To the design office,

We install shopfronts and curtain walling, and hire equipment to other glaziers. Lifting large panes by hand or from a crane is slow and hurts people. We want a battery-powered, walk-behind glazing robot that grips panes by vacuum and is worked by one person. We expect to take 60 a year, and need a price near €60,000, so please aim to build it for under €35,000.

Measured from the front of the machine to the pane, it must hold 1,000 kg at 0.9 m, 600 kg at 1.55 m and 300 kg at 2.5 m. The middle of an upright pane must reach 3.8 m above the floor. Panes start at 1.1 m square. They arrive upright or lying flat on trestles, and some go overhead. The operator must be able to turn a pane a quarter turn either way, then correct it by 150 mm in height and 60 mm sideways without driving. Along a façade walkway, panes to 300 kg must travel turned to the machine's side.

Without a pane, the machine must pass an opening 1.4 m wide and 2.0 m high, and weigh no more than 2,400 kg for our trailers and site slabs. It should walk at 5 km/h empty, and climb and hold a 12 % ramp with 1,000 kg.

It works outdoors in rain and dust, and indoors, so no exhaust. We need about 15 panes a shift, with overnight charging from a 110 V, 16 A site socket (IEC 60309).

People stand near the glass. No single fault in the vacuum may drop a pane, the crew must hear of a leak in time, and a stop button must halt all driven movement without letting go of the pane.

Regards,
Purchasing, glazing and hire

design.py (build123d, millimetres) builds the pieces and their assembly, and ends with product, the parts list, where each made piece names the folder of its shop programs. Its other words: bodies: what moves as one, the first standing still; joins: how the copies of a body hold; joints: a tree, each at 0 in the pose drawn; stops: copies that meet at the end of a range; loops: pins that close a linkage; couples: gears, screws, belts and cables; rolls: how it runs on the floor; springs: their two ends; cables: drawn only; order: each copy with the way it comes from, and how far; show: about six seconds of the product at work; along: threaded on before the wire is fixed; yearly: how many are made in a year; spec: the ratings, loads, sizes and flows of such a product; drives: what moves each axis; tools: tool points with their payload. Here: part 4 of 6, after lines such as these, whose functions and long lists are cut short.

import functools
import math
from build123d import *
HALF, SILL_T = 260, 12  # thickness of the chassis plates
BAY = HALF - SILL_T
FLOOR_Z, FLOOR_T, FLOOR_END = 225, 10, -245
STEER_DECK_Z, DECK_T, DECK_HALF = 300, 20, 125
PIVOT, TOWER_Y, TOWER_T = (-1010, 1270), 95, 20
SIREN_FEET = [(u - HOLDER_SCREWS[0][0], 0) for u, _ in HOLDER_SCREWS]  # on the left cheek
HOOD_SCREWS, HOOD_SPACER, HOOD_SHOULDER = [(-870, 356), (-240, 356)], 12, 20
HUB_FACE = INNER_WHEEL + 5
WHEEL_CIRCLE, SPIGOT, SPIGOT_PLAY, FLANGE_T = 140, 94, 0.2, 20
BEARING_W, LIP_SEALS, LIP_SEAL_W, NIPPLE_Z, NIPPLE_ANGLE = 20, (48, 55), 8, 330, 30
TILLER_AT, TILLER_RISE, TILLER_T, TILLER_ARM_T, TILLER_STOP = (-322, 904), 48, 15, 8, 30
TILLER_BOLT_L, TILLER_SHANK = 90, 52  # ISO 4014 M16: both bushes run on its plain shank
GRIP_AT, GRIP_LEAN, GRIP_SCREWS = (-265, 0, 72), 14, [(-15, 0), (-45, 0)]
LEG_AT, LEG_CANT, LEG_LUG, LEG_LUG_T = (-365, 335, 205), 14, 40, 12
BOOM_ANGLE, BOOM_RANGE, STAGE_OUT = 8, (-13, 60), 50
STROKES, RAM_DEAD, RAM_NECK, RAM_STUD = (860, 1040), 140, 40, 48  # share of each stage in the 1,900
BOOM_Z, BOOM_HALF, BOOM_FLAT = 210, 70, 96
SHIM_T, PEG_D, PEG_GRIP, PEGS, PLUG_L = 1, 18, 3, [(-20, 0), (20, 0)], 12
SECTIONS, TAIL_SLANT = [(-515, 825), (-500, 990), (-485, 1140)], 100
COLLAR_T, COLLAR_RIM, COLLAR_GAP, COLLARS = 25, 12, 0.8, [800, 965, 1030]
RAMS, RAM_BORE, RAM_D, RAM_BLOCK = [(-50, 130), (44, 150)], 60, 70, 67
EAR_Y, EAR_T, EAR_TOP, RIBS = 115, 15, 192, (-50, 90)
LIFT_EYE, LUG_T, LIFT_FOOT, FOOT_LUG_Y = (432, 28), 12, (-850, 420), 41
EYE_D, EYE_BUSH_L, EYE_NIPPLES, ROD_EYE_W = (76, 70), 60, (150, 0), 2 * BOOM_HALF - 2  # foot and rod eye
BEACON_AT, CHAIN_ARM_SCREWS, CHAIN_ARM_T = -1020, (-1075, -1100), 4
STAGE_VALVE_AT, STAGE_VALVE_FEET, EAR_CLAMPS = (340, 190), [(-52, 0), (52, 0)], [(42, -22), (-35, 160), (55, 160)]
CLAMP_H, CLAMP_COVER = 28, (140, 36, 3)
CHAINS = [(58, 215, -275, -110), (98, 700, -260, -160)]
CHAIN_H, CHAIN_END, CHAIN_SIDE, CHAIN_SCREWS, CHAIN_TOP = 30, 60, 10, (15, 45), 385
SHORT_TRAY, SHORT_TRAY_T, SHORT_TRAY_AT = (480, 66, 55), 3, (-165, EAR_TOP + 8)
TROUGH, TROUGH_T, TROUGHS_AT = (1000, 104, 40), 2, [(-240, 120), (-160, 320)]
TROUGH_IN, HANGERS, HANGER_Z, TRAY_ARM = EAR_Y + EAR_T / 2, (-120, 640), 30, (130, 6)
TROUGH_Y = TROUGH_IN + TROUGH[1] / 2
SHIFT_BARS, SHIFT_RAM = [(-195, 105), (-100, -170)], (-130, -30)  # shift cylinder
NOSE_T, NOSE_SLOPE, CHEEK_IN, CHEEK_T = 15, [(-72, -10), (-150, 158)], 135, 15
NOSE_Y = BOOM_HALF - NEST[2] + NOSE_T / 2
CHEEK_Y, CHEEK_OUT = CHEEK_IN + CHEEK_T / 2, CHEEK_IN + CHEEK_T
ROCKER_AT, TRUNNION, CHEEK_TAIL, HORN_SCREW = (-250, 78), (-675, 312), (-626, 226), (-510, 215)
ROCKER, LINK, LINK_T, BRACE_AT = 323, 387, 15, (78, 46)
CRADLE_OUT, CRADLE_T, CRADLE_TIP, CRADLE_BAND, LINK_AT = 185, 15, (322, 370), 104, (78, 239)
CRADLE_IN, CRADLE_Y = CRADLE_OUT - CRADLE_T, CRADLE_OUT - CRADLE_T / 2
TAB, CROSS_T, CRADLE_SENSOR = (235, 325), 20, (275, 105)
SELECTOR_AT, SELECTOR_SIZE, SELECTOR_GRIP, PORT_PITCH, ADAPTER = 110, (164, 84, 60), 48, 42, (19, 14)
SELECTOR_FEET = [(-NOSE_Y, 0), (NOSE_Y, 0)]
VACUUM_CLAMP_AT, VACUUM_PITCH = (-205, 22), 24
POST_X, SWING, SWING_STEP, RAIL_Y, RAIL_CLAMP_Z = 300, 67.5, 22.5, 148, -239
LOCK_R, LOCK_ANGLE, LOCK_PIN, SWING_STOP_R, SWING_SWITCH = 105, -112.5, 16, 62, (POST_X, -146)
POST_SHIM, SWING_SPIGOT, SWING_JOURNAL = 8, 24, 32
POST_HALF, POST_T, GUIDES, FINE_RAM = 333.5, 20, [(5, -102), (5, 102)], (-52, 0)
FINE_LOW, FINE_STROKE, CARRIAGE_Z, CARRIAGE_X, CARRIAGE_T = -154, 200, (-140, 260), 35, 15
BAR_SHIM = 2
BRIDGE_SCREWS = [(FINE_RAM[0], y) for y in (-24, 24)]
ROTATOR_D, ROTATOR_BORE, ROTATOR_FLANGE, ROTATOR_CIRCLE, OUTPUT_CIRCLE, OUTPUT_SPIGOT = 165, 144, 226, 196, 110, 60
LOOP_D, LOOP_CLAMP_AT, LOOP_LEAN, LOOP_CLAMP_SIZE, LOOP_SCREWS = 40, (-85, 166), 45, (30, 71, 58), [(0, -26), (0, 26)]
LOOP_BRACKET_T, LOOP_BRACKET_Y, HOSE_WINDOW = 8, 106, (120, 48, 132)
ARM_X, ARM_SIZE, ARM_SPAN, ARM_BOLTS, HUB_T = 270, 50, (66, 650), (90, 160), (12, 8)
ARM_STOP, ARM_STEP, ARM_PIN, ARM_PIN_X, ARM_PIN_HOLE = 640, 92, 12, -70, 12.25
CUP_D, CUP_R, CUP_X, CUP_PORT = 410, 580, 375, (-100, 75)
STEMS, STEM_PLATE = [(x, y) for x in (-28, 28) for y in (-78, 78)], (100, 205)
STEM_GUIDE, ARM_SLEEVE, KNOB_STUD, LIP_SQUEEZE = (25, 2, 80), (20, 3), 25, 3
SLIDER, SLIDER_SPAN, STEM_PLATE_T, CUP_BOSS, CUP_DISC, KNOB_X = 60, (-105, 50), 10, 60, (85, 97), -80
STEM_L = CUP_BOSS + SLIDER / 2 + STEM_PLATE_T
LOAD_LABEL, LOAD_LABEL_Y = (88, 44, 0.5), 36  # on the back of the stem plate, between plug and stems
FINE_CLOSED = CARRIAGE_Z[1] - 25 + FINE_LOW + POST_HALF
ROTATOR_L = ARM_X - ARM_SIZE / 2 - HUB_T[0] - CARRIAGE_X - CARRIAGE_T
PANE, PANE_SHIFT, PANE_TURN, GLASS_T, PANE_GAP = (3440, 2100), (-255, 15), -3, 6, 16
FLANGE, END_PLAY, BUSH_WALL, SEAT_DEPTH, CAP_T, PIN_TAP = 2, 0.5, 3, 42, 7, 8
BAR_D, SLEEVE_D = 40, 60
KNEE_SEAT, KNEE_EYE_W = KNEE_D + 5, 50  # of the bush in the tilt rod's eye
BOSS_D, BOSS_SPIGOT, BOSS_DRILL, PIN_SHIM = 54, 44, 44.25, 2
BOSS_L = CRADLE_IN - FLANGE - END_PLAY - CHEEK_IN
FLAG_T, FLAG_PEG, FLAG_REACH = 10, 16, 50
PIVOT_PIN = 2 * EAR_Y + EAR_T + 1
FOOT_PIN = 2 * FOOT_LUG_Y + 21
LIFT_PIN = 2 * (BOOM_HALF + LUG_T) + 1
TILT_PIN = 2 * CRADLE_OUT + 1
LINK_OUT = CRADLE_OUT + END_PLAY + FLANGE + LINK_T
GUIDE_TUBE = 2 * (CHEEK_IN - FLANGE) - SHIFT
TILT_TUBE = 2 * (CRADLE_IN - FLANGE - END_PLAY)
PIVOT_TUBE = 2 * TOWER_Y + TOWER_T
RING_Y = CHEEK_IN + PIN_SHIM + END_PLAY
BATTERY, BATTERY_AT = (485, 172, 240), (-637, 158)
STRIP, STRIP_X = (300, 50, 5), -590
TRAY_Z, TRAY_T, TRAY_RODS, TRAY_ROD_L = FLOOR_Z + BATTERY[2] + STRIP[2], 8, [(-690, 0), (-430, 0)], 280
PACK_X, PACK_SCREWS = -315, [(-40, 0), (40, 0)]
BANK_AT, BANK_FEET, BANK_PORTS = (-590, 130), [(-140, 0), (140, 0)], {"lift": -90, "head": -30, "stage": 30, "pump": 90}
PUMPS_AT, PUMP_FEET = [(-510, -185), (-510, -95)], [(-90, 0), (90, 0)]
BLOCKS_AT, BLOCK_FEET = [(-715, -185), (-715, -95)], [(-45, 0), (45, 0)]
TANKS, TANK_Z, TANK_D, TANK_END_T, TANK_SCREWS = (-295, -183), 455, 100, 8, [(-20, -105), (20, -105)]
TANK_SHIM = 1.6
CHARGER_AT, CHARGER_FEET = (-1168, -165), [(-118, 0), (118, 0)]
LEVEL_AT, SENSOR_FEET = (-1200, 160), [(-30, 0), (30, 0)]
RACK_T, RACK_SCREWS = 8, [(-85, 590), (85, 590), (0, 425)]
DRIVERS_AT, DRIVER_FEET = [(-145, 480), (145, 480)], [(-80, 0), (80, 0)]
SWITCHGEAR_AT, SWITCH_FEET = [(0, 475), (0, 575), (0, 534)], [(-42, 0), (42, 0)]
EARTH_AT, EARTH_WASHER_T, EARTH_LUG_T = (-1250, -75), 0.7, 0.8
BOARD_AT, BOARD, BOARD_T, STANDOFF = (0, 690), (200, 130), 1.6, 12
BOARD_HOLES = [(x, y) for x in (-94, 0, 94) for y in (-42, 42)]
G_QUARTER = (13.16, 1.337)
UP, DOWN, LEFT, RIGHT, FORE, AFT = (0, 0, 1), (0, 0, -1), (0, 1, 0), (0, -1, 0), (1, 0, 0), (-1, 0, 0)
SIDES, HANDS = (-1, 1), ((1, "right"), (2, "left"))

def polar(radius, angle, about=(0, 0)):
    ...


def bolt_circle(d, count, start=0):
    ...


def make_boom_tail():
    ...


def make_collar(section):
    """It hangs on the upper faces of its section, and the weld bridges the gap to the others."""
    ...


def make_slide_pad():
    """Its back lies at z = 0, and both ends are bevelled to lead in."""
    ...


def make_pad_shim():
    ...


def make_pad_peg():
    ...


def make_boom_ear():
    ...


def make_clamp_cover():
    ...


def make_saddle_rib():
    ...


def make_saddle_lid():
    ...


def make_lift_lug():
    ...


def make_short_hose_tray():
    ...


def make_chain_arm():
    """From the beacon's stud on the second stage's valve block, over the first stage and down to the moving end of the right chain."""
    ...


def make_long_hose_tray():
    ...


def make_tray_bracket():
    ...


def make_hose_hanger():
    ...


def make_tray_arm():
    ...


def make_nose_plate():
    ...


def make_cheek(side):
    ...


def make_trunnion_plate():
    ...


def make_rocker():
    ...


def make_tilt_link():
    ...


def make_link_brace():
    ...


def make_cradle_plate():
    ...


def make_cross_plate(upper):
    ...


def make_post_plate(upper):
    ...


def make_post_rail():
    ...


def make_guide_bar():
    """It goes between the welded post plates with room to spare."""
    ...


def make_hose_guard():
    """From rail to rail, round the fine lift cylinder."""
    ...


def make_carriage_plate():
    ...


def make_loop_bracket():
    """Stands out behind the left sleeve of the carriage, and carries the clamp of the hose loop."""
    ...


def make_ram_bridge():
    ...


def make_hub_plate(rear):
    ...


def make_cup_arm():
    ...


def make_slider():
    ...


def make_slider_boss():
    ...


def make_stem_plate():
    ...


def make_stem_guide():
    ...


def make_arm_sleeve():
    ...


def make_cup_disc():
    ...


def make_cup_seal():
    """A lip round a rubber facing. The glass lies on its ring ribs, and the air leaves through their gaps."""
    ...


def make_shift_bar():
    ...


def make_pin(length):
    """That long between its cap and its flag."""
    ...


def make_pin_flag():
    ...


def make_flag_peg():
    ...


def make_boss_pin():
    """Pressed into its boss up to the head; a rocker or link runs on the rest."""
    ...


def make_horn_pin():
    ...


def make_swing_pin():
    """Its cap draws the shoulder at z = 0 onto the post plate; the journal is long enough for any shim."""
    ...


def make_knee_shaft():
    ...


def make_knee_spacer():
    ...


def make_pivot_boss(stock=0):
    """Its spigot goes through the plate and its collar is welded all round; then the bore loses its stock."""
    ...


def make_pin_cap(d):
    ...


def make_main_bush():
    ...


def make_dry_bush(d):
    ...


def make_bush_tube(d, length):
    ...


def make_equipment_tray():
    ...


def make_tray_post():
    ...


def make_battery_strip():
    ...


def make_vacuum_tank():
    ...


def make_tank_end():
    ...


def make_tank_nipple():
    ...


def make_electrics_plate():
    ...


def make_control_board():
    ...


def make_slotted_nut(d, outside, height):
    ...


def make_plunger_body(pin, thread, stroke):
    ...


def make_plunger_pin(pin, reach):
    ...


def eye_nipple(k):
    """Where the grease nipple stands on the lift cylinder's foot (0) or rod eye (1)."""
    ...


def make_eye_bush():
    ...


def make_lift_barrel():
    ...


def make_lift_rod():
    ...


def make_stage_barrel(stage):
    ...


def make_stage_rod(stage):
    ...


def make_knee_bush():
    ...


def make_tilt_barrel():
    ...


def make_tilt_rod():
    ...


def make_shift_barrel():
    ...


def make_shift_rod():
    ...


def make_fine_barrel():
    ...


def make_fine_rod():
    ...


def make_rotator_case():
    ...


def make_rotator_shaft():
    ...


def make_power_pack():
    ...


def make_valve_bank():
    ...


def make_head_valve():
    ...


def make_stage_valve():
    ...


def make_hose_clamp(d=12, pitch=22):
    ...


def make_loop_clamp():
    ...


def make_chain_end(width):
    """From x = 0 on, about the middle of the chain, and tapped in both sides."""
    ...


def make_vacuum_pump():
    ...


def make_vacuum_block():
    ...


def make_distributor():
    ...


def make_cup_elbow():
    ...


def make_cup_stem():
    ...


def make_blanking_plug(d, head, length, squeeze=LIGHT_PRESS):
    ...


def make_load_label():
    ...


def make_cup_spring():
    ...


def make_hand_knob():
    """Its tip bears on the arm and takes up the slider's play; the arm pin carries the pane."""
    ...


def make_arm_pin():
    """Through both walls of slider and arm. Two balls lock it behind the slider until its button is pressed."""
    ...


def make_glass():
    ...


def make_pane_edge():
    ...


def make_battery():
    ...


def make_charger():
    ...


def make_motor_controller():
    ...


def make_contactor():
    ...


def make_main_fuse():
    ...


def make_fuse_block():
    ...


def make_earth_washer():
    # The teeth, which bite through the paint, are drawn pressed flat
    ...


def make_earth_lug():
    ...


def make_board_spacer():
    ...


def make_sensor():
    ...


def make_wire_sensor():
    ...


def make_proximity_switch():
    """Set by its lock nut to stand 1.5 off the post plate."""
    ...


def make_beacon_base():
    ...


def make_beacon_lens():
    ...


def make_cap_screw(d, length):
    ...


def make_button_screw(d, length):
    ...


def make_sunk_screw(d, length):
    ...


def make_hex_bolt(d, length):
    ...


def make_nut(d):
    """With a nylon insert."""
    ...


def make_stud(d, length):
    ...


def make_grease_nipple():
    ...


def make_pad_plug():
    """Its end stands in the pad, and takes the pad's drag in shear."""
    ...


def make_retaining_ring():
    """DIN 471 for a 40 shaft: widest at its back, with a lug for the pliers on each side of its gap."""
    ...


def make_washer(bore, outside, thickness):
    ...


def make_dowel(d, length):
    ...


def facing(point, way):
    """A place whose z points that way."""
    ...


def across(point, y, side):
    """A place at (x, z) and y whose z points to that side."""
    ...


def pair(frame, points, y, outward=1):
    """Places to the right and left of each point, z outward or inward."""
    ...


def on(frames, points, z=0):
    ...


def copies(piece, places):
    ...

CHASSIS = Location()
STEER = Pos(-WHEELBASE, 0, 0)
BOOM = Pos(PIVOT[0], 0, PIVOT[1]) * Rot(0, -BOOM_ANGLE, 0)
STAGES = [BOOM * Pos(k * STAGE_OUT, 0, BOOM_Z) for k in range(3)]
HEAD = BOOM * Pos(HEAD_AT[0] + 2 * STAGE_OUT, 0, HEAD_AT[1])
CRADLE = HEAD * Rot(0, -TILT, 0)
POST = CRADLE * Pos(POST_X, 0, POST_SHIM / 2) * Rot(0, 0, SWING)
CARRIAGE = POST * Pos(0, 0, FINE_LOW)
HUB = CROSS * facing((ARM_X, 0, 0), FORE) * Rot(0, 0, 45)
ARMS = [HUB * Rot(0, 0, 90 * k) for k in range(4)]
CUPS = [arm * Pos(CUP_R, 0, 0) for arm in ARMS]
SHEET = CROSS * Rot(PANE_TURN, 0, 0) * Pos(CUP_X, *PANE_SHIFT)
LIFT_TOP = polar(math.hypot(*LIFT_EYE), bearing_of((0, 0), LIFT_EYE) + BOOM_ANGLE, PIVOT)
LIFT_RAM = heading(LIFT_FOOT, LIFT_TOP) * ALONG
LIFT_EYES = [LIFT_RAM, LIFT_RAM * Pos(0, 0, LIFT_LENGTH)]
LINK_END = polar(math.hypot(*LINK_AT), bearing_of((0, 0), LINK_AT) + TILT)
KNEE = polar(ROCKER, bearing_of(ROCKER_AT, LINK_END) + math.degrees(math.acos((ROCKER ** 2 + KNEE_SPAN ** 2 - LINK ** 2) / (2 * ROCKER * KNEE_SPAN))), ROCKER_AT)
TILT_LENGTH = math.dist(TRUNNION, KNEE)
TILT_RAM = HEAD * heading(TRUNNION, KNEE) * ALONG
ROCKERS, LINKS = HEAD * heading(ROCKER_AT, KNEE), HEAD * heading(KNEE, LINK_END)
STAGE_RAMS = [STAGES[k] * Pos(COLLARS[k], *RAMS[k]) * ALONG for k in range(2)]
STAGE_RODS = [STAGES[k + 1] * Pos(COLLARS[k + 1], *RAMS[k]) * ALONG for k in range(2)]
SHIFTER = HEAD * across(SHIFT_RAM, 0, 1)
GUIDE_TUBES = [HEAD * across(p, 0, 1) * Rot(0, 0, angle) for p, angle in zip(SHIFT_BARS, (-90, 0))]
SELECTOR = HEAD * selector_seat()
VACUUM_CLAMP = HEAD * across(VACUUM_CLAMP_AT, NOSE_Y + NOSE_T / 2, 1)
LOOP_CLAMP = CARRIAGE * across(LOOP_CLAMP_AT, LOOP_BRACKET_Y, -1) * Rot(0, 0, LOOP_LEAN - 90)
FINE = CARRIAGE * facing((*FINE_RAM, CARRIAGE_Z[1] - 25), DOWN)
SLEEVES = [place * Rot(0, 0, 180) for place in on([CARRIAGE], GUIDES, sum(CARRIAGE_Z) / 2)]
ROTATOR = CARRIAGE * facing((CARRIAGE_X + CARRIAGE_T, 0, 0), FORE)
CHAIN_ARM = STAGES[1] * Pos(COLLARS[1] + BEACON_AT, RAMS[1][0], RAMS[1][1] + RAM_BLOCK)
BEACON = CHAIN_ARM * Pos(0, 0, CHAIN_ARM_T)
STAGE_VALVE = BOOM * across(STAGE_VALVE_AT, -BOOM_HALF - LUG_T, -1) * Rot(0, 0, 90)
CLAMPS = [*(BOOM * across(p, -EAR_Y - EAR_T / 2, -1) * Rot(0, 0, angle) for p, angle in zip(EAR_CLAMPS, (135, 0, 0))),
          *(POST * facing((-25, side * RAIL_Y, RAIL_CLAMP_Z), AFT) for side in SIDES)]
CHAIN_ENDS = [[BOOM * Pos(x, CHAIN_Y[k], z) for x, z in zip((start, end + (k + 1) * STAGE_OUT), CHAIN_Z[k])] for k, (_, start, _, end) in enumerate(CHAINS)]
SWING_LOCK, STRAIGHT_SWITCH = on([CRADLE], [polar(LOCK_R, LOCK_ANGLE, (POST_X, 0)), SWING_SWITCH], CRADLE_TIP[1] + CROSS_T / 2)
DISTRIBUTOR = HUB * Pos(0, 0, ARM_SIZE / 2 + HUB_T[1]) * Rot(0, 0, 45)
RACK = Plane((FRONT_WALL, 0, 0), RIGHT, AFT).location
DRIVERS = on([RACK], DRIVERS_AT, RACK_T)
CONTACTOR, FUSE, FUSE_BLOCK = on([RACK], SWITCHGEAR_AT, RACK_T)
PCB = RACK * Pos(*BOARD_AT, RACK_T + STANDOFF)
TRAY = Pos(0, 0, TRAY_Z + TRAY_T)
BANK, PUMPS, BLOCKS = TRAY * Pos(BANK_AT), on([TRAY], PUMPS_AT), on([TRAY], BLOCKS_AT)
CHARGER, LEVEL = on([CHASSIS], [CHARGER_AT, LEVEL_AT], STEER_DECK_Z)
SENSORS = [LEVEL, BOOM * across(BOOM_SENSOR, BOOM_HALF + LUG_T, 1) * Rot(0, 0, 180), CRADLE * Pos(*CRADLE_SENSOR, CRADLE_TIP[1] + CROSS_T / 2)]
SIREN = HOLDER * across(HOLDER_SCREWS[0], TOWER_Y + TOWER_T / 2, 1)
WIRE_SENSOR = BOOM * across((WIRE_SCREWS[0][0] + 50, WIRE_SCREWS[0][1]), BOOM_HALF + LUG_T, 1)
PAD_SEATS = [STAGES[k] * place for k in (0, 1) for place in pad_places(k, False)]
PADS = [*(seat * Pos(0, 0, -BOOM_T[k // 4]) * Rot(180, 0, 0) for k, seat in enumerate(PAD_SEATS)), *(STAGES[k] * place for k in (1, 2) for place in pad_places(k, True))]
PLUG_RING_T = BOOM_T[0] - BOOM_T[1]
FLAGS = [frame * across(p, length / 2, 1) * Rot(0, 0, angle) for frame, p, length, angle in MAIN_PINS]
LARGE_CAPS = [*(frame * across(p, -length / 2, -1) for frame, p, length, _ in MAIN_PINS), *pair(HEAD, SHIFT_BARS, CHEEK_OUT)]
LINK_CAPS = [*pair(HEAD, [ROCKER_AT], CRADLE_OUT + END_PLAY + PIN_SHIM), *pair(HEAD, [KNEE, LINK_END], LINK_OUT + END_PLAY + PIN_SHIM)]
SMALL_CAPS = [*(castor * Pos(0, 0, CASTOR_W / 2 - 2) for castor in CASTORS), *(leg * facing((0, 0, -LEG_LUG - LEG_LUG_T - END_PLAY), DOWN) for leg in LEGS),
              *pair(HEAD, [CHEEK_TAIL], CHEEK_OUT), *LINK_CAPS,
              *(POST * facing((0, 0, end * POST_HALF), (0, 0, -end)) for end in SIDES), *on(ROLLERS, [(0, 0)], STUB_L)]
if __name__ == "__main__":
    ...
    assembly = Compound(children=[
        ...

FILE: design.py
        STAGES[0] * Pos(SECTIONS[0][0], 0, 0) * make_boom_tail(),  # Boom tail-1
        STAGES[0] * Pos(COLLARS[0], 0, 0) * make_collar(0),  # Outer collar-1
        STAGES[1] * Pos(COLLARS[1], 0, 0) * make_collar(1),  # Middle collar-1
        STAGES[2] * Pos(COLLARS[2], 0, 0) * make_collar(2),  # Inner collar-1
        *copies(make_pad_shim(), PADS),  # Pad shim
        *copies(make_slide_pad(), on(PADS, [(0, 0)], SHIM_T)),  # Slide pad
        *copies(make_pad_plug(), on(PAD_SEATS[:4], PEGS) + on(PAD_SEATS[4:], PEGS, PLUG_RING_T)),  # Pad plug
        *copies(make_washer(18.2, 24, PLUG_RING_T), on(PAD_SEATS[4:], PEGS)),  # Pad plug washer
        *copies(make_pad_peg(), on(PADS[8:], PEGS)),  # Pad peg
        *copies(make_boom_ear(), [BOOM * Pos(0, side * EAR_Y, 0) for side in SIDES]),  # Boom ear
        *copies(make_saddle_rib(), [STAGES[0] * Pos(x, 0, 0) for x in RIBS]),  # Saddle rib
        *copies(make_saddle_lid(), [BOOM * Pos(-78, side * (EAR_Y + EAR_T / 2 + BOOM_HALF) / 2, EAR_TOP) for side in SIDES]),  # Saddle lid
        *copies(make_lift_lug(), [BOOM * Pos(0, side * (BOOM_HALF + LUG_T / 2), 0) for side in SIDES]),  # Lift lug
        BOOM * Pos(SHORT_TRAY_AT[0], 0, SHORT_TRAY_AT[1]) * make_short_hose_tray(),  # Short hose tray-1
        *copies(make_long_hose_tray(), [BOOM * Pos(x + 2 * k * STAGE_OUT, TROUGH_IN, z) for k, (x, z) in enumerate(TROUGHS_AT)]),  # Long hose tray
        BOOM * Pos(295, (TROUGH_IN + BOOM_HALF + LUG_T) / 2, TROUGHS_AT[0][1] + 14) * make_tray_bracket(),  # Tray bracket-1
        BOOM * Pos(2 * STAGE_OUT, 0, TROUGHS_AT[1][1] + TROUGH[2] - TRAY_ARM[0]) * make_tray_arm(),  # Tray arm-1
        *copies(make_hose_hanger(), [BOOM * Pos(x, TROUGH_Y, HANGER_Z) for x in HANGERS]),  # Hose hanger
        CHAIN_ARM * make_chain_arm(),  # Chain arm-1
        *copies(make_chain_end(CHAINS[0][0]), CHAIN_ENDS[0]),  # Right chain end
        *copies(make_chain_end(CHAINS[1][0]), CHAIN_ENDS[1]),  # Left chain end
        *copies(make_button_screw(6, 12), [*(end * across((x, 0), side * (CHAINS[k][0] / 2 + wall), side)
                                             for k, side, walls in ((0, -1, (SHORT_TRAY_T, CHAIN_ARM_T)), (1, 1, (TROUGH_T, TROUGH_T)))
                                             for end, wall in zip(CHAIN_ENDS[k], walls) for x in CHAIN_SCREWS),
                                           *on([BEACON], [(x - BEACON_AT, 0) for x in CHAIN_ARM_SCREWS])]),  # Chain screw
        STAGE_VALVE * make_stage_valve(),  # Stage valve-1
        *copies(make_hose_clamp(), CLAMPS),  # Twin clamp
        CLAMPS[1] * Pos(0, 0, CLAMP_H) * make_clamp_cover(),  # Clamp cover-1
        VACUUM_CLAMP * make_hose_clamp(14, VACUUM_PITCH),  # Vacuum clamp-1
        *copies(make_cap_screw(6, 40), [clamp * Pos(0, 0, CLAMP_H + CLAMP_COVER[2] * (k in (1, 2))) for k, clamp in enumerate([*CLAMPS, VACUUM_CLAMP])]),  # Clamp screw
        LIFT_RAM * make_lift_barrel(),  # Lift barrel-1
        LIFT_EYES[1] * make_lift_rod(),  # Lift rod-1
        *copies(make_eye_bush(), [*pair(LIFT_EYES[1], [(0, 0)], ROD_EYE_W / 2, -1), LIFT_RAM * across((0, 0), EYE_BUSH_L / 2, -1) * Rot(0, 0, EYE_NIPPLES[0])]),  # Eye bush
        STAGE_RAMS[0] * make_stage_barrel(0),  # First stage barrel-1
        STAGE_RODS[0] * make_stage_rod(0),  # First stage rod-1
        STAGE_RAMS[1] * make_stage_barrel(1),  # Second stage barrel-1
        STAGE_RODS[1] * make_stage_rod(1),  # Second stage rod-1
        *copies(make_slotted_nut(42, 60, 12), on(STAGE_RAMS, [(0, 0)], COLLAR_T)),  # Neck nut
        *copies(make_nut(16), on(STAGE_RODS, [(0, 0)], COLLAR_T)),  # Rod nut
        BEACON * make_beacon_base(),  # Beacon base-1
        BEACON * Pos(0, 0, 30) * make_beacon_lens(),  # Beacon lens-1
        WIRE_SENSOR * make_wire_sensor(),  # Length sensor-1
        across(LIFT_FOOT, 0, 1) * make_pin(FOOT_PIN),  # Foot pin-1
        across(PIVOT, 0, 1) * make_pin(PIVOT_PIN),  # Boom pin-1
        across(LIFT_TOP, 0, 1) * make_pin(LIFT_PIN),  # Lift pin-1
        *copies(make_pin_flag(), FLAGS),  # Pin flag
        *copies(make_flag_peg(), on(FLAGS, [(FLAG_REACH, 0)], -END_PLAY)),  # Flag peg

        *copies(make_nose_plate(), [HEAD * Pos(0, side * NOSE_Y, 0) for side in SIDES]),  # Nose plate
        *copies(make_bush_tube(SLEEVE_D, GUIDE_TUBE), GUIDE_TUBES),  # Guide tube
        *copies(make_shift_bar(), [HEAD * across(p, 0, 1) for p in SHIFT_BARS]),  # Shift bar
        SHIFTER * make_shift_barrel(),  # Shift barrel-1
        SHIFTER * make_shift_rod(),  # Shift rod-1
        *copies(make_cap_screw(8, 25), [SHIFTER * facing((x, y, -NOSE_Y - NOSE_T / 2 - 12), DOWN) for x, y in bolt_circle(80, 4, 45)]),  # Shift barrel screw
        SHIFTER * Pos(0, 0, CHEEK_OUT) * make_button_screw(10, 35),  # Shift rod screw-1
        SELECTOR * make_head_valve(),  # Head valve-1
        *copies(make_cap_screw(6, 60), on([SELECTOR], SELECTOR_FEET, SELECTOR_GRIP)),  # Head valve screw
        HEAD * Pos(0, -CHEEK_Y, 0) * make_cheek(-1),  # Right cheek-1
        HEAD * Pos(0, CHEEK_Y, 0) * make_cheek(1),  # Left cheek-1
        HEAD * across((0, 0), 0, 1) * make_bush_tube(SLEEVE_D, TILT_TUBE),  # Tilt tube-1
        *copies(make_main_bush(), [*pair(CHASSIS, [PIVOT], PIVOT_TUBE / 2, -1), *pair(HEAD, SHIFT_BARS, GUIDE_TUBE / 2, -1), *pair(HEAD, [(0, 0)], TILT_TUBE / 2, -1),
                                   *(CARRIAGE * facing((x, y, z), way) for z, way in zip(CARRIAGE_Z, (UP, DOWN)) for x, y in GUIDES)]),  # Main bush
        *copies(make_trunnion_plate(), [HEAD * Pos(0, side * (CHEEK_Y - CHEEK_T), 0) for side in SIDES]),  # Trunnion plate
        *copies(make_dry_bush(40), pair(HEAD, [TRUNNION], CHEEK_IN - CHEEK_T)),  # Trunnion bush
        *copies(make_horn_pin(), pair(HEAD, [CHEEK_TAIL], CHEEK_IN - CHEEK_T)),  # Horn pin
        *copies(make_hex_bolt(16, 40), pair(HEAD, [HORN_SCREW], CHEEK_IN - CHEEK_T, -1)),  # Horn bolt
        TILT_RAM * make_tilt_barrel(),  # Tilt barrel-1
        TILT_RAM * Pos(0, 0, TILT_LENGTH) * make_tilt_rod(),  # Tilt rod-1
        *copies(make_washer(40, 50, PIN_SHIM), pair(HEAD, [TRUNNION], RING_Y - PIN_SHIM)),  # Trunnion shim
        *copies(make_retaining_ring(), pair(HEAD, [TRUNNION], RING_Y)),  # Trunnion circlip
        HEAD * across(KNEE, -KNEE_EYE_W / 2, 1) * make_knee_bush(),  # Knee bush-1
        *copies(make_rocker(), [ROCKERS * Pos(0, side * (CRADLE_OUT - LINK_T / 2), 0) for side in SIDES]),  # Rocker
        *copies(make_boss_pin(), pair(HEAD, [ROCKER_AT], CHEEK_IN)),  # Rocker pin
        *copies(make_pivot_boss(), pair(HEAD, [ROCKER_AT], CHEEK_IN) + pair(HEAD, [LINK_END], CRADLE_OUT, -1)),  # Pivot boss
        *copies(make_washer(30, 42, PIN_SHIM), on(LINK_CAPS, [(0, 0)], -PIN_SHIM)),  # Pin shim
        *copies(make_tilt_link(), [LINKS * Pos(0, side * (LINK_OUT - LINK_T / 2), 0) for side in SIDES]),  # Tilt link
        LINKS * Pos(BRACE_AT[0], 0, BRACE_AT[1]) * make_link_brace(),  # Link brace-1
        *copies(make_button_screw(10, 30), pair(LINKS, [(BRACE_AT[0] + x, BRACE_AT[1]) for x in (-13, 13)], LINK_OUT)),  # Brace screw
        *copies(make_dry_bush(30), [*pair(HEAD, [ROCKER_AT], CRADLE_OUT - LINK_T), *pair(HEAD, [KNEE, LINK_END], LINK_OUT - LINK_T),
                                    *(CRADLE * facing((POST_X, 0, end * (CRADLE_TIP[1] - CROSS_T / 2)), (0, 0, end)) for end in SIDES)]),  # Link bush
        HEAD * across(KNEE, 0, 1) * make_knee_shaft(),  # Knee shaft-1
        *copies(make_knee_spacer(), pair(HEAD, [KNEE], 25.5)),  # Knee spacer
        *copies(make_boss_pin(), pair(HEAD, [LINK_END], CRADLE_OUT - BOSS_L)),  # Link pin
        HEAD * across((0, 0), 0, 1) * make_pin(TILT_PIN),  # Tilt pin-1
        *copies(make_cradle_plate(), [CRADLE * Pos(0, side * CRADLE_Y, 0) for side in SIDES]),  # Cradle plate
        CRADLE * Pos(0, 0, -CRADLE_TIP[1]) * make_cross_plate(False),  # Lower cross plate-1
        CRADLE * Pos(0, 0, CRADLE_TIP[1]) * make_cross_plate(True),  # Upper cross plate-1
        CRADLE * Pos(*polar(SWING_STOP_R, 45, (POST_X, 0)), -CROSS_T / 2 - CRADLE_TIP[1]) * make_dowel(16, 45),  # Swing stop-1
        SWING_LOCK * make_plunger_body(LOCK_PIN, CROSS_T, 14),  # Swing lock-1
        SWING_LOCK * make_plunger_pin(LOCK_PIN, CROSS_T + 14),  # Swing lock pin-1
        STRAIGHT_SWITCH * make_proximity_switch(),  # Swing switch-1
        *copies(make_pin_cap(52), LARGE_CAPS),  # Large cap
        *copies(make_sunk_screw(PIN_TAP, 20), on(LARGE_CAPS, [(0, 0)], CAP_T)),  # Large cap screw
        *copies(make_pin_cap(44), SMALL_CAPS),  # Small cap
        *copies(make_sunk_screw(PIN_TAP, 20), on(SMALL_CAPS, [(0, 0)], CAP_T)),  # Small cap screw

        POST * Pos(0, 0, -POST_HALF - POST_T / 2) * make_post_plate(False),  # Lower post plate-1
        POST * Pos(0, 0, POST_HALF + POST_T / 2) * make_post_plate(True),  # Upper post plate-1
        *copies(make_post_rail(), [POST * Pos(5, side * RAIL_Y, 0) * Rot(0, -90, 0) for side in SIDES]),  # Post rail
        POST * Pos(-40, 0, RAIL_CLAMP_Z + 11) * make_hose_guard(),  # Hose guard-1
        *copies(make_swing_pin(), [POST * facing((0, 0, end * (POST_HALF + POST_T)), (0, 0, -end)) for end in SIDES]),  # Swing pin
        POST * Pos(0, 0, -POST_HALF - POST_T - POST_SHIM) * make_washer(30, 42, POST_SHIM),  # Post shim-1
        *copies(make_guide_bar(), on([POST], GUIDES)),  # Guide bar
        *copies(make_washer(13, 36, BAR_SHIM), on([POST], GUIDES, POST_HALF - BAR_SHIM)),  # Bar shim
        *copies(make_sunk_screw(12, 40), [POST * facing((x, y, end * (POST_HALF + POST_T)), (0, 0, end)) for end in SIDES for x, y in GUIDES + [FINE_RAM] * (end < 0)]),  # Post screw
        *copies(make_bush_tube(SLEEVE_D, CARRIAGE_Z[1] - CARRIAGE_Z[0]), SLEEVES),  # Carriage sleeve
        *copies(make_grease_nipple(), [across(PIVOT, 0, 1) * facing((35, 0, 0), FORE),
                                       *(tube * facing((SLEEVE_D / 2, 0, 0), FORE) for tube in [*GUIDE_TUBES, HEAD * across((0, 0), 0, 1), *SLEEVES]),
                                       STEER * Rot(0, 0, NIPPLE_ANGLE) * facing((50, 0, NIPPLE_Z), FORE), *(eye * eye_nipple(k) for k, eye in enumerate(LIFT_EYES))]),  # Grease nipple
        CARRIAGE * Pos(CARRIAGE_X, 0, 0) * make_carriage_plate(),  # Carriage plate-1
        CARRIAGE * Pos(0, 0, CARRIAGE_Z[1] - 25) * make_ram_bridge(),  # Ram bridge-1
        CARRIAGE * Pos(0, LOOP_BRACKET_Y + LOOP_BRACKET_T / 2, 0) * make_loop_bracket(),  # Loop bracket-1
        LOOP_CLAMP * make_loop_clamp(),  # Loop clamp-1
        *copies(make_cap_screw(6, 60), [LOOP_CLAMP * facing((x, y, -LOOP_BRACKET_T), DOWN) for x, y in LOOP_SCREWS]),  # Loop clamp screw
        *copies(make_cap_screw(10, 40), on([CARRIAGE], BRIDGE_SCREWS, CARRIAGE_Z[1])),  # Bridge screw
        FINE * make_fine_barrel(),  # Fine lift barrel-1
        FINE * make_fine_rod(),  # Fine lift rod-1
        ROTATOR * make_rotator_case(),  # Rotator case-1
        HUB * Pos(0, 0, CARRIAGE_X + CARRIAGE_T - ARM_X) * make_rotator_shaft(),  # Rotator shaft-1
        *copies(make_cap_screw(12, 30), [*on([ROTATOR], bolt_circle(ROTATOR_CIRCLE, 6), 16), *on([HUB], bolt_circle(OUTPUT_CIRCLE, 10), -ARM_SIZE / 2)]),  # Rotator screw
        HUB * Pos(0, 0, -ARM_SIZE / 2 - HUB_T[0]) * make_hub_plate(True),  # Rear hub plate-1
        HUB * Pos(0, 0, ARM_SIZE / 2) * make_hub_plate(False),  # Front hub plate-1
        *copies(make_cup_arm(), ARMS),  # Cup arm
        *copies(make_arm_sleeve(), on(ARMS, [(r, 0) for r in ARM_BOLTS], -ARM_SIZE / 2)),  # Arm sleeve
        *copies(make_hex_bolt(12, 70), on(ARMS, [(r, 0) for r in ARM_BOLTS], ARM_SIZE / 2 + HUB_T[1])),  # Arm bolt
        *copies(make_cap_screw(6, 10), [arm * facing((ARM_STOP, ARM_SIZE / 2, 0), LEFT) for arm in ARMS]),  # Arm stop screw
        *copies(make_slider(), CUPS),  # Slider
        *copies(make_slider_boss(), [cup * facing((KNOB_X, -SLIDER / 2, 0), RIGHT) for cup in CUPS]),  # Slider boss
        *copies(make_hand_knob(), [cup * facing((KNOB_X, -ARM_SIZE / 2 - KNOB_STUD, 0), RIGHT) for cup in CUPS]),  # Hand knob
        *copies(make_arm_pin(), [cup * facing((ARM_PIN_X, 0, -SLIDER / 2), DOWN) for cup in CUPS]),  # Arm pin
        *copies(make_stem_plate(), on(CUPS, [(0, 0)], CUP_BOSS - STEM_L)),  # Stem plate
        *copies(make_blanking_plug(12, 16, 8, squeeze=1), [cup * facing((0, 0, CUP_BOSS - STEM_L), DOWN) for cup in CUPS]),  # Stem plate plug
        *copies(make_stem_guide(), on(CUPS, STEMS, CUP_BOSS - STEM_L)),  # Stem guide
        *copies(make_load_label(), on(CUPS, [(-LOAD_LABEL[0] / 2, LOAD_LABEL_Y)], CUP_BOSS - STEM_L - LOAD_LABEL[2])),  # Load label
        *copies(make_cup_spring(), on(CUPS, STEMS, -SLIDER / 2)),  # Cup spring
        *copies(make_cup_stem(), [cup * facing((x, y, CUP_BOSS - STEM_L), DOWN) for cup in CUPS for x, y in STEMS]),  # Cup stem
        *copies(make_cup_disc(), CUPS),  # Cup disc
        *copies(make_cup_seal(), CUPS),  # Cup seal
        *copies(make_cup_elbow(), [cup * facing((*CUP_PORT, CUP_DISC[0]), DOWN) for cup in CUPS]),  # Cup elbow
        DISTRIBUTOR * make_distributor(),  # Vacuum distributor-1
        *copies(make_glass(), [SHEET, SHEET * Pos(GLASS_T + PANE_GAP, 0, 0)]),  # Glass
        SHEET * Pos(GLASS_T, 0, 0) * make_pane_edge(),  # Pane edge-1

        *copies(make_battery(), [Pos(BATTERY_AT[0], side * BATTERY_AT[1], FLOOR_Z) for side in SIDES]),  # Battery
        Pos(0, 0, TRAY_Z) * make_equipment_tray(),  # Equipment tray-1
        *copies(make_stud(10, TRAY_ROD_L), on([CHASSIS], TRAY_RODS, FLOOR_Z - FLOOR_T + TRAY_ROD_L)),  # Tray rod
        *copies(make_tray_post(), on([CHASSIS], TRAY_RODS, FLOOR_Z)),  # Tray post
        *copies(make_battery_strip(), [Pos(STRIP_X, side * BATTERY_AT[1], TRAY_Z) for side in SIDES]),  # Battery strip
        *copies(make_nut(10), on([TRAY], TRAY_RODS)),  # Tray nut
        Pos(PACK_X, 0, FLOOR_Z) * make_power_pack(),  # Power pack-1
        *copies(make_hex_bolt(10, 25), [facing((PACK_X + x, y, FLOOR_Z - FLOOR_T), DOWN) for x, y in PACK_SCREWS]),  # Pack bolt
        BANK * make_valve_bank(),  # Valve bank-1
        *copies(make_vacuum_pump(), PUMPS),  # Vacuum pump
        *copies(make_vacuum_block(), BLOCKS),  # Vacuum valve
        *copies(make_cap_screw(6, 10), [*on([BANK], BANK_FEET, 4), *on(PUMPS, PUMP_FEET, 4), *on(BLOCKS, BLOCK_FEET, 4)]),  # Tray screw
        *copies(make_vacuum_tank(), [across((x, TANK_Z), TANK_END_T - BAY, 1) for x in TANKS]),  # Vacuum tank
        *copies(make_tank_end(), [Pos(x, y, TANK_Z) for x in TANKS for y in (TANK_END_T / 2 - BAY, BAY - TANK_SHIM - TANK_END_T / 2)]),  # Tank end
        *copies(make_washer(8.4, 16, TANK_SHIM), [across((x + u, TANK_Z + v), BAY, -1) for x in TANKS for u, v in TANK_SCREWS]),  # Tank washer
        *copies(make_tank_nipple(), [Pos(x, TANK_END_T - BAY + 150, TANK_Z + TANK_D / 2 - 6) for x in TANKS]),  # Tank nipple
        *copies(make_button_screw(8, 20), pair(CHASSIS, [(x + u, TANK_Z + v) for x in TANKS for u, v in TANK_SCREWS], HALF)),  # Tank screw
        RACK * make_electrics_plate(),  # Electrics plate-1
        *copies(make_cap_screw(8, 25), on([RACK], RACK_SCREWS, RACK_T)),  # Electrics plate screw
        DRIVERS[0] * make_motor_controller(),  # Traction controller-1
        DRIVERS[1] * make_motor_controller(),  # Pump controller-1
        CONTACTOR * make_contactor(),  # Contactor-1
        FUSE * make_main_fuse(),  # Main fuse-1
        FUSE_BLOCK * make_fuse_block(),  # Fuse block-1
        *copies(make_cap_screw(6, 10), [*on(DRIVERS, DRIVER_FEET, 4), *on([CONTACTOR, FUSE, FUSE_BLOCK], SWITCH_FEET, 4)]),  # Controller screw
        *copies(make_board_spacer(), on([PCB], BOARD_HOLES, -STANDOFF)),  # Board spacer
        PCB * make_control_board(),  # Control board-1
        *copies(make_cap_screw(4, 8), on([PCB], BOARD_HOLES, BOARD_T)),  # Board screw
        CHARGER * make_charger(),  # Charger-1
        Pos(*EARTH_AT, STEER_DECK_Z) * make_earth_washer(),  # Earth lock washer-1
        Pos(*EARTH_AT, STEER_DECK_Z + EARTH_WASHER_T) * make_earth_lug(),  # Earth lug-1
        Pos(*EARTH_AT, STEER_DECK_Z + EARTH_WASHER_T + EARTH_LUG_T) * make_cap_screw(6, 10),  # Earth screw-1
        *copies(make_sensor(), SENSORS),  # Inclinometer
        *copies(make_cap_screw(6, 12), [*on([CHARGER], CHARGER_FEET, 4), *on(SENSORS, SENSOR_FEET, 4), *on([SIREN], SIREN_FEET, 4),
                                        *on([WIRE_SENSOR], [(-50, 0), (50, 0)], 4), *on([DISTRIBUTOR], [(-65, 0), (65, 0)], 4),
                                        *on([STAGE_VALVE], STAGE_VALVE_FEET, 4)]),  # Unit screw
    ])


BLUE, GREEN, ZINC, CHROME, BLACK, GREY = "#17507e paint", "#a6cc52", "zinc steel", "chrome", "black plastic", "#45484c plastic"
S235, S355, ALLOY, BRONZE = "mild steel S235", "structural steel S355", "alloy steel 42CrMo4", "phosphor bronze"

def made(material, finish, *names):
    return {name: {"folder": name.lower().replace(" ", "_"), "material": material, "finish": finish} for name in names}


def standard(size, *names):
    return {name: {"bought": size, "finish": ZINC} for name in names}


def unit(title, *parts):
    """A bought unit, from its parts: name, finish, grams, and further words."""
    return {name: {"bought": title, "finish": finish, "grams": grams, **(more[0] if more else {})} for name, finish, grams, *more in parts}


def threads(d, pitch, z0, z1, *points, male=False):
    return {"threads": [{"male": male, "d": d, "pitch": pitch, "from": [x, y, z0], "to": [x, y, z1]} for x, y in points or [(0, 0)]]}


def chain_threads(width):
    return {"threads": [{"male": False, "d": 6, "pitch": 1, "from": [x, side * width / 2, 0], "to": [x, side * (width / 2 - CHAIN_SIDE), 0]} for x in CHAIN_SCREWS for side in SIDES]}


def nipple_thread(k):
    return {"threads": [{"male": False, "d": 6, "pitch": 1, "from": spot(eye_nipple(k)), "to": spot(eye_nipple(k), z=-10)}]}


def each(name, first, last=None):
    """The first so many copies, or those from first to last."""
    return [f"{name}-{k}" for k in (range(first, last + 1) if last else range(1, first + 1))]


def nth(k, *names):
    return [f"{name}-{k}" for name in names]


def both(*names):
    return nth(1, *names) + nth(2, *names)


def joined(how, copy, *others):
    return [[copy, other, how] for other in others]


def spot(frame, x=0, y=0, z=0):
    return [round(v, 3) for v in (frame * Pos(x, y, z)).position]


def way(frame, direction):
    return [round(v, 6) for v in (frame * Pos(direction)).position - frame.position]


def joint(name, kind, parent, child, frame, axis, span=None, **words):
    return {"name": name, "type": kind, "on": parent, "moves": child, "at": spot(frame), "axis": way(frame, axis), **({"range": list(span)} if span else {}), **words}


def put(what, direction=None, travel=60, frame=CHASSIS):
    step = {"put": [what] if isinstance(what, str) else what}
    return {**step, "from": way(frame, direction), "travel": travel} if direction else step


def lead(what, *moves, frame=CHASSIS):
    return {**put(what), "path": [way(frame, move) for move in moves]}


def from_sides(name, first=1, travel=60, count=1):
    """Copies that come in pairs: the odd ones from the right, the even ones from the left."""
    return [put([f"{name}-{first + k + 2 * i}" for i in range(count)], (0, side * math.copysign(1, travel), 0), abs(travel)) for k, side in enumerate(SIDES)]


def capped(size, first):
    return from_sides(f"{size} cap", first) + from_sides(f"{size} cap screw", first)


def pinned(k, name, *moves):
    """A main pin goes in from the left, until its flag straddles the peg, and is capped on the right."""
    return [group(name.lower(), put(f"{name}-1"), put(f"Pin flag-{k}", LEFT)), lead(f"@{name.lower()}", *moves), *(put(c, RIGHT) for c in nth(k, "Large cap", "Large cap screw"))]


def group(name, *steps):
    return {"group": name, "steps": list(steps)}


PIECES = {
    **made(S355, BLUE, "Sill", "Rear bulkhead", "Front bulkhead", "Shoulder strap", "Floor", "Floor rib", "Sill doubler", "Battery stop", "Steering deck", "Steering housing",
           "Tower deck", "Tower cheek", "Tower web", "Pivot tube", "Bumper", "Lashing eye", "Axle seat", "Foot lug", "Upper leg lug", "Lower leg lug",
           "Rear axle", "Steering column", "Tiller arm", "Tiller", "Leg hub", "Leg quadrant", "Leg thigh", "Leg shin",
           "Tray arm", "Boom ear", "Saddle rib", "Saddle lid", "Lift lug", "Nose plate", "Guide tube",
           "Right cheek", "Left cheek", "Tilt tube", "Rocker", "Tilt link", "Link brace", "Cradle plate", "Lower cross plate", "Upper cross plate",
           "Lower post plate", "Upper post plate", "Post rail", "Carriage sleeve", "Carriage plate", "Ram bridge", "Roller stub", "Pad peg", "Flag peg",
           "Outer collar", "Middle collar", "Inner collar", "Pivot boss", "Loop bracket"),
    **made("wear steel 450 HB", BLUE, *(f"{section} boom {hand}" for section in ("Outer", "Middle", "Inner") for _, hand in HANDS)),
    **made(ALLOY, BLUE, "Spindle"),
    **made(S235, BLUE, "Tail block", "Bay weight", "Boom tail", "Short hose tray", "Long hose tray", "Tray bracket", "Hose hanger",
           "Knee spacer", "Vacuum tank", "Tank end", "Tank nipple"),
    **made(S355, ZINC, "Inner spacer flange", "Outer spacer flange", "Spacer tube", "Bearing spacer", "Servo plate", "Servo pedestal", "Pin flag",
           "Trunnion plate", "Rear hub plate", "Front hub plate", "Cup arm", "Arm sleeve", "Slider", "Slider boss", "Stem plate", "Stem guide"),
    **made(S235, ZINC, "Ballast plate", "Ballast end", "Ballast backing", "Hose guide", "Pendant holder", "Chain arm", "Hose guard", "Clamp cover",
           "Equipment tray", "Tray post", "Electrics plate", "Large cap", "Small cap"),
    **made(ALLOY, ZINC, "Boom pin", "Tilt pin", "Horn pin", "Leg pin"),
    **made(ALLOY, CHROME, "Shift bar", "Guide bar", "Knee shaft", "Rocker pin", "Link pin", "Swing pin", "Foot pin", "Lift pin"),
    **made(ALLOY, "blackened steel", "Steering gear", "Steering pinion"),
    **made(BRONZE, "bronze", "Main bush", "Tiller bush"),
    **made("PA6", BLACK, "Slide pad"),
    **made("galvanised steel DX51D", ZINC, "Pad shim"),
    **made("acetal (POM)", "white plastic", "Leg roller"),
    **made("ABS", f"{GREEN} plastic", "Hood"),
    **made("steel DC01", f"{GREEN} paint", "Right cover", "Left cover"),
    **made("steel DC01", BLUE, "Gauge panel"),
    **made("aluminium 6061-T6", "aluminium", "Cup disc"),
    **made("rubber NBR", "black rubber", "Cup seal"),
    **made("spring steel", "blackened steel", "Cup spring", "Tiller spring"),
    **made("FR4", "green plastic", "Control board"),

    **unit("electric transaxle for 3 t: 24 V 3 kW motor, 30:1 gearbox with differential, spring-applied 46 N m brake with hand release",
           ("Axle case", "dark grey paint", 46000), ("Half shaft", "steel", 8500, threads(16, 2, HUB_FACE, HUB_FACE - 24, *bolt_circle(WHEEL_CIRCLE, 5))),
           ("Traction motor", "black paint", 23000), ("Parking brake", ZINC, 5500)),
    **unit("wheel 4.33R-8 with solid tyre 16 x 6-8", ("Rim", "#b4b7ba paint", 6500, {"material": S235}), ("Tyre", "black rubber", 16000, {"material": "rubber NR"})),
    **unit("heavy-duty wheel 250 x 100, polyurethane on cast iron", ("Rear wheel", "#2b2b2d paint", 11000), ("Rear tyre", "#6e5a45 plastic", 2000)),
    **unit("ball bearing 6207-2RS", ("Wheel bearing inner", "steel", 150), ("Wheel bearing outer", "steel", 140)),
    **unit("tapered roller bearing 30208", ("Spindle bearing inner", "steel", 280), ("Spindle bearing outer", "steel", 150)),
    **unit("radial shaft seal DIN 3760 48 x 80 x 8", ("Lower lip seal", "black rubber", 35, {"material": "rubber NBR"})),
    **unit("radial shaft seal DIN 3760 55 x 80 x 8", ("Upper lip seal", "black rubber", 30, {"material": "rubber NBR"})),
    **unit("steering servo 24 V 200 W with driver, encoder and back-drivable 160:1 planetary gearbox",
           ("Steering servo", "black paint", 4300, threads(6, 1, 0, 14, *bolt_circle(76, 4, 45))), ("Servo shaft", "steel", 210)),
    **unit("parallel key DIN 6885 12 x 8 x 28", ("Gear key", "steel", 19)),
    # It sets the spindle's bearings, and its insert holds that setting
    **unit("nylon-insert lock nut GUK M35 x 1.5", ("Spindle nut", "steel", 75, threads(35, 1.5, 0, 12))),
    **unit("self-locking slotted nut M42 x 1.5", ("Neck nut", ZINC, 125, threads(42, 1.5, 0, 12))),
    **unit("tiller head 24 V with throttle, crawl, tilt and belly switches",
           ("Tiller head", GREY, 1800, {"threads": [{"male": False, "d": 8, "pitch": 1.25, "from": [x, TILLER_T / 2, z], "to": [x, 26, z]} for x, z in GRIP_SCREWS]}),
           ("Throttle", "#5fb56a plastic", 30), ("Belly button", "red plastic", 30)),
    **unit("spring index plunger M20 x 1.5, pin 12, stroke 10",
           ("Leg lock", ZINC, 90, threads(20, 1.5, 0, -LEG_LUG_T, male=True)), ("Leg lock pin", "blackened steel", 70)),
    **unit("spring index plunger M24 x 2, hardened pin 16, stroke 14, with position sensor 24 V",
           ("Swing lock", ZINC, 110, threads(24, 2, 0, -CROSS_T, male=True)), ("Swing lock pin", "blackened steel", 140)),
    **unit("self-lubricating flanged bush 30 x 34 x 16, steel-backed bronze with PTFE", ("Link bush", "bronze", 32)),
    **unit("self-lubricating flanged bush 40 x 44 x 16, steel-backed bronze with PTFE", ("Trunnion bush", "bronze", 44)),
    **unit("wrapped bush ISO 3547 40 x 44 x 60, steel-backed bronze with acetal lining and grease pockets", ("Eye bush", "bronze", 105)),
    **unit("wrapped bush ISO 3547 55 x 60 x 50, self-lubricating, steel-backed bronze with PTFE", ("Knee bush", "bronze", 170)),
    **unit("hydraulic cylinder 90/45 x 420, 280 bar, eyes 44 H7, with load-holding valve and pressure sensor",
           ("Lift barrel", BLUE, 14000, nipple_thread(0)), ("Lift rod", CHROME, 12800, nipple_thread(1))),
    **unit("hydraulic cylinder 60/30 x 860, long rod, 200 bar, with load-holding valve",
           ("First stage barrel", BLUE, 12000, threads(42, 1.5, 0, RAM_NECK, male=True)), ("First stage rod", CHROME, 7200, threads(16, 2, 0, RAM_STUD, male=True))),
    **unit("hydraulic cylinder 60/30 x 1040, 200 bar, with load-holding valve",
           ("Second stage barrel", BLUE, 14000, {"threads": [*threads(42, 1.5, 0, RAM_NECK, male=True)["threads"],
                                                             *({"male": False, "d": d, "pitch": pitch, "from": [-RAM_BLOCK, 0, z], "to": [16 - RAM_BLOCK, 0, z]}
                                                               for d, pitch, z in [(8, 1.25, BEACON_AT), *((6, 1, z) for z in CHAIN_ARM_SCREWS)])]}),
           ("Second stage rod", CHROME, 7300, threads(16, 2, 0, RAM_STUD, male=True))),
    **unit("hydraulic trunnion cylinder 70/30 x 550, 250 bar, with load-holding valve", ("Tilt barrel", BLUE, 14500), ("Tilt rod", CHROME, 5800)),
    **unit("hydraulic flange cylinder 40/22 x 75, 200 bar, with lock valve", ("Shift barrel", BLUE, 1500), ("Shift rod", CHROME, 760, threads(10, 1.5, CHEEK_IN, CHEEK_IN - 22))),
    **unit("hydraulic cylinder 40/25 x 200, 200 bar, with load-holding valve",
           ("Fine lift barrel", BLUE, 5200, threads(10, 1.5, 0, 22, *((0, y) for _, y in BRIDGE_SCREWS))), ("Fine lift rod", CHROME, 1450, threads(12, 1.75, FINE_CLOSED, FINE_CLOSED - 26))),
    **unit("helical hydraulic rotary actuator 180 degrees, 2,800 N m at 200 bar, with load-holding valve and two-way rotary union",
           ("Rotator case", BLUE, 14000), ("Rotator shaft", "steel", 17500, threads(12, 1.75, ROTATOR_L, ROTATOR_L - 24, *bolt_circle(OUTPUT_CIRCLE, 10)))),
    **unit("hydraulic power pack 24 V 2.5 kW, 280 bar, with 4 l tank, filter and relief valve", ("Power pack", "dark grey paint", 21000, threads(10, 1.5, 0, 22, *PACK_SCREWS))),
    **unit("valve bank 24 V: one proportional and two selector valves, relief valves of 200 bar for the stages and 250 bar for the head, flat-face couplings", ("Valve bank", "aluminium", 5500)),
    **unit("valve block 24 V, 250 bar: four selector valves in an aluminium body, 200 bar relief on all ports but the tilt's rod side, ten G1/4 ports", ("Head valve", "black paint", 4400)),
    **unit("6/2 selector valve 24 V, 250 bar", ("Stage valve", "aluminium", 1100)),
    **unit("twin pipe clamp DIN 3015-3 for 12", ("Twin clamp", "white plastic", 30, {"material": "PP"})),
    **unit("twin hose clamp for 14", ("Vacuum clamp", "white plastic", 32, {"material": "PP"})),
    **unit("hose clamp DIN 3015-1 for 40, with nut plate", ("Loop clamp", BLACK, 130, threads(6, 1, LOOP_CLAMP_SIZE[2] - 16, LOOP_CLAMP_SIZE[2], *LOOP_SCREWS))),
    **unit("energy chain 58 x 30, bend radius 75, with end brackets", ("Right chain end", BLACK, 450, chain_threads(CHAINS[0][0]))),
    **unit("energy chain 98 x 30, bend radius 100, with end brackets", ("Left chain end", BLACK, 800, chain_threads(CHAINS[1][0]))),
    **unit("screw plug DIN 908 M18 x 1.5", ("Pad plug", ZINC, 32, threads(PEG_D, 1.5, 0, -PLUG_L, male=True))),
    **unit("flat ring DIN 7603 A 18 x 24 x 2, steel", ("Pad plug washer", ZINC, 3)),
    **unit("laminated steel shim 13 x 36 x 2", ("Bar shim", "steel", 14)),
    **unit("shim rings DIN 988 30 x 42, 2 in all", ("Pin shim", "steel", 11)),
    **unit("shim rings DIN 988 30 x 42, 8 in all", ("Post shim", "steel", 43)),
    **unit("shim rings DIN 988 40 x 50, 2 in all", ("Trunnion shim", "blackened steel", 11)),
    **unit("circlip DIN 471 40 x 1.75", ("Trunnion circlip", "blackened steel", 6, {"material": "spring steel", "flexible": True})),
    **unit("diaphragm vacuum pump 24 V 60 W, 35 l/min", ("Vacuum pump", "black paint", 1700)),
    **unit("vacuum valve unit 24 V: filter with water trap, check valve, detented grip and release valve, and two-level switch for pump and alarm",
           ("Vacuum valve", "aluminium", 800)),
    **unit("two-circuit vacuum distributor for 10 hose", ("Vacuum distributor", "aluminium", 260)),
    **unit("hose elbow G1/4 for 10 hose", ("Cup elbow", "nickel", 40, threads(*G_QUARTER, 0, -10, male=True))),
    **unit("vacuum gauge 40, panel mount", ("Vacuum gauge", "white plastic", 70, threads(40, 1.5, 0, -28, male=True))),
    **unit("panel nut M40 x 1.5", ("Gauge nut", BLACK, 5, threads(40, 1.5, 0, 6))),
    **unit("panel nut M22 x 1.5 with yellow disc", ("Isolator nut", "#e2b93b plastic", 18, threads(22, 1.5, 0, 5))),
    **unit("shoulder screw ISO 7379 20 x 100, M16", ("Cup stem", ZINC, 350, threads(16, 2, -STEM_L, -STEM_L - 22, male=True))),
    **unit("shoulder screw ISO 7379 8 x 20, M6", ("Hood screw", ZINC, 15, threads(6, 1, -HOOD_SHOULDER, -HOOD_SHOULDER - 11, male=True))),
    **unit("hexagon bolt with shank ISO 4014 M16 x 90", ("Tiller bolt", ZINC, 170, threads(16, 2, -TILLER_SHANK, -TILLER_BOLT_L, male=True))),
    **unit("star knob with stud M12 x 25", ("Hand knob", BLACK, 66, threads(12, 1.75, 0, -KNOB_STUD, male=True))),
    **unit("ball lock pin 12 x 60, hardened stainless steel, 144 kN in double shear", ("Arm pin", "steel", 90)),
    **unit("insulating glass unit 6-16-6", ("Glass", "clear", 108400, {"prop": True, "material": "glass"}), ("Pane edge", BLACK, 3500, {"prop": True})),
    **unit("sealed lead-acid battery 12 V 150 Ah", ("Battery", GREY, 46000)),
    **unit("battery charger 110 V to 24 V 15 A, fused, earthed case", ("Charger", "aluminium", 2600)),
    **unit("traction motor controller 24 V 400 A", ("Traction controller", BLACK, 1400)),
    **unit("pump motor controller 24 V 200 A", ("Pump controller", BLACK, 1400)),
    **unit("main contactor 24 V 250 A", ("Contactor", BLACK, 600)),
    **unit("slow fuse 200 A in holder", ("Main fuse", BLACK, 130)),
    **unit("fuse block with five separate blade fuses, three of 20 A and two of 7.5 A", ("Fuse block", BLACK, 90)),
    **unit("battery isolator 250 A with plug", ("Isolator", BLACK, 280, threads(22, 1.5, 0, 12, male=True)), ("Isolator key", "#b5261e plastic", 25)),
    **unit("battery and hour meter 24 V with bracket", ("Battery meter", BLACK, 200), ("Meter bracket", ZINC, 90)),
    **unit("emergency stop station IP65, latching, one breaking contact 24 V 4 A", ("Stop box", "#e2b93b plastic", 160), ("Stop button", "#b5261e plastic", 30)),
    **unit("control pendant 24 V with emergency stop, joystick, axis and vacuum buttons and lamps", ("Pendant", "#9a9a96 plastic", 750), ("Pendant stop button", "#b5261e plastic", 30)),
    **unit("inclinometer 24 V with cable gland", ("Inclinometer", BLACK, 90)),
    **unit("inductive proximity switch M12 x 1, 24 V, 4 mm, with lock nut", ("Swing switch", "nickel", 35, threads(12, 1, 0, -CROSS_T, male=True))),
    **unit("torque sensor 24 V: full bridge of shear gauges with amplifier, potted in a collar for a 40 shaft", ("Steering sensor", BLACK, 90)),
    **unit("siren 24 V, 115 dB(A) at 1 m, IP65, with its own standby cell and a closed-loop input", ("Siren", BLACK, 350)),
    **unit("draw-wire sensor 24 V, 3 m, with cable glands", ("Length sensor", BLACK, 350)),
    **unit("LED beacon 24 V 6 W", ("Beacon base", "light grey plastic", 120, {"threads": threads(8, 1.25, 0, -14, male=True)["threads"] + threads(64, 2, 30, 38, male=True)["threads"]}),
           ("Beacon lens", "#f0a01e plastic", 80, threads(64, 2, 0, 12))),
    **unit("plug IEC 60309 110 V 16 A", ("Charging plug", "white plastic", 90), ("Plug nose", "#e6c53a plastic", 50)),
    **unit("grease nipple DIN 71412 A M6", ("Grease nipple", ZINC, 3, threads(6, 1, 0, -6, male=True))),
    **unit("serrated lock washer DIN 6798 A 6.4", ("Earth lock washer", ZINC, 0.4)),
    **unit("insulated ring cable lug DIN 46237 6-2.5", ("Earth lug", "nickel", 1.5)),
    **unit("cable clamp for two cords", ("Cord grip", BLACK, 25)),
    **unit("spring clip 44", ("Plug clip", BLACK, 8)),
    **unit("polymer clip bearing 40 x 46 x 20", ("Column bush", "white plastic", 14, {"material": "acetal (POM)"})),
    **unit("grommet 54 / 46", ("Hose grommet", "black rubber", 12, {"material": "rubber NBR"})),
    **unit("sealing grommet 40 for seven cables", ("Deck grommet", "black rubber", 24, {"material": "rubber EPDM"})),
    **unit("self-adhesive EPDM foam sealing tape", ("Cover seal", "black rubber", 6, {"material": "foam"})),
    **unit("self-adhesive rubber strip 300 x 50 x 6", ("Battery strip", "black rubber", 110, {"material": "rubber EPDM"})),
    **unit("ribbed tube plug 40 x 5", ("Column plug", BLACK, 8, {"material": "LDPE"})),
    **unit("rubber blanking plug 12", ("Stem plate plug", "red rubber", 2, {"material": "rubber EPDM"})),
    **unit("self-adhesive aluminium label 88 x 44, printed 'With 4 cups: max. 500 kg'", ("Load label", "aluminium", 5)),
    **unit("self-adhesive rubber spacer 22 x 8 x 12", ("Hood spacer", "black rubber", 5, {"material": "rubber EPDM"})),
    **unit("rubber washer 20 x 8 x 5", ("Hood washer", "black rubber", 2, {"material": "rubber EPDM"})),
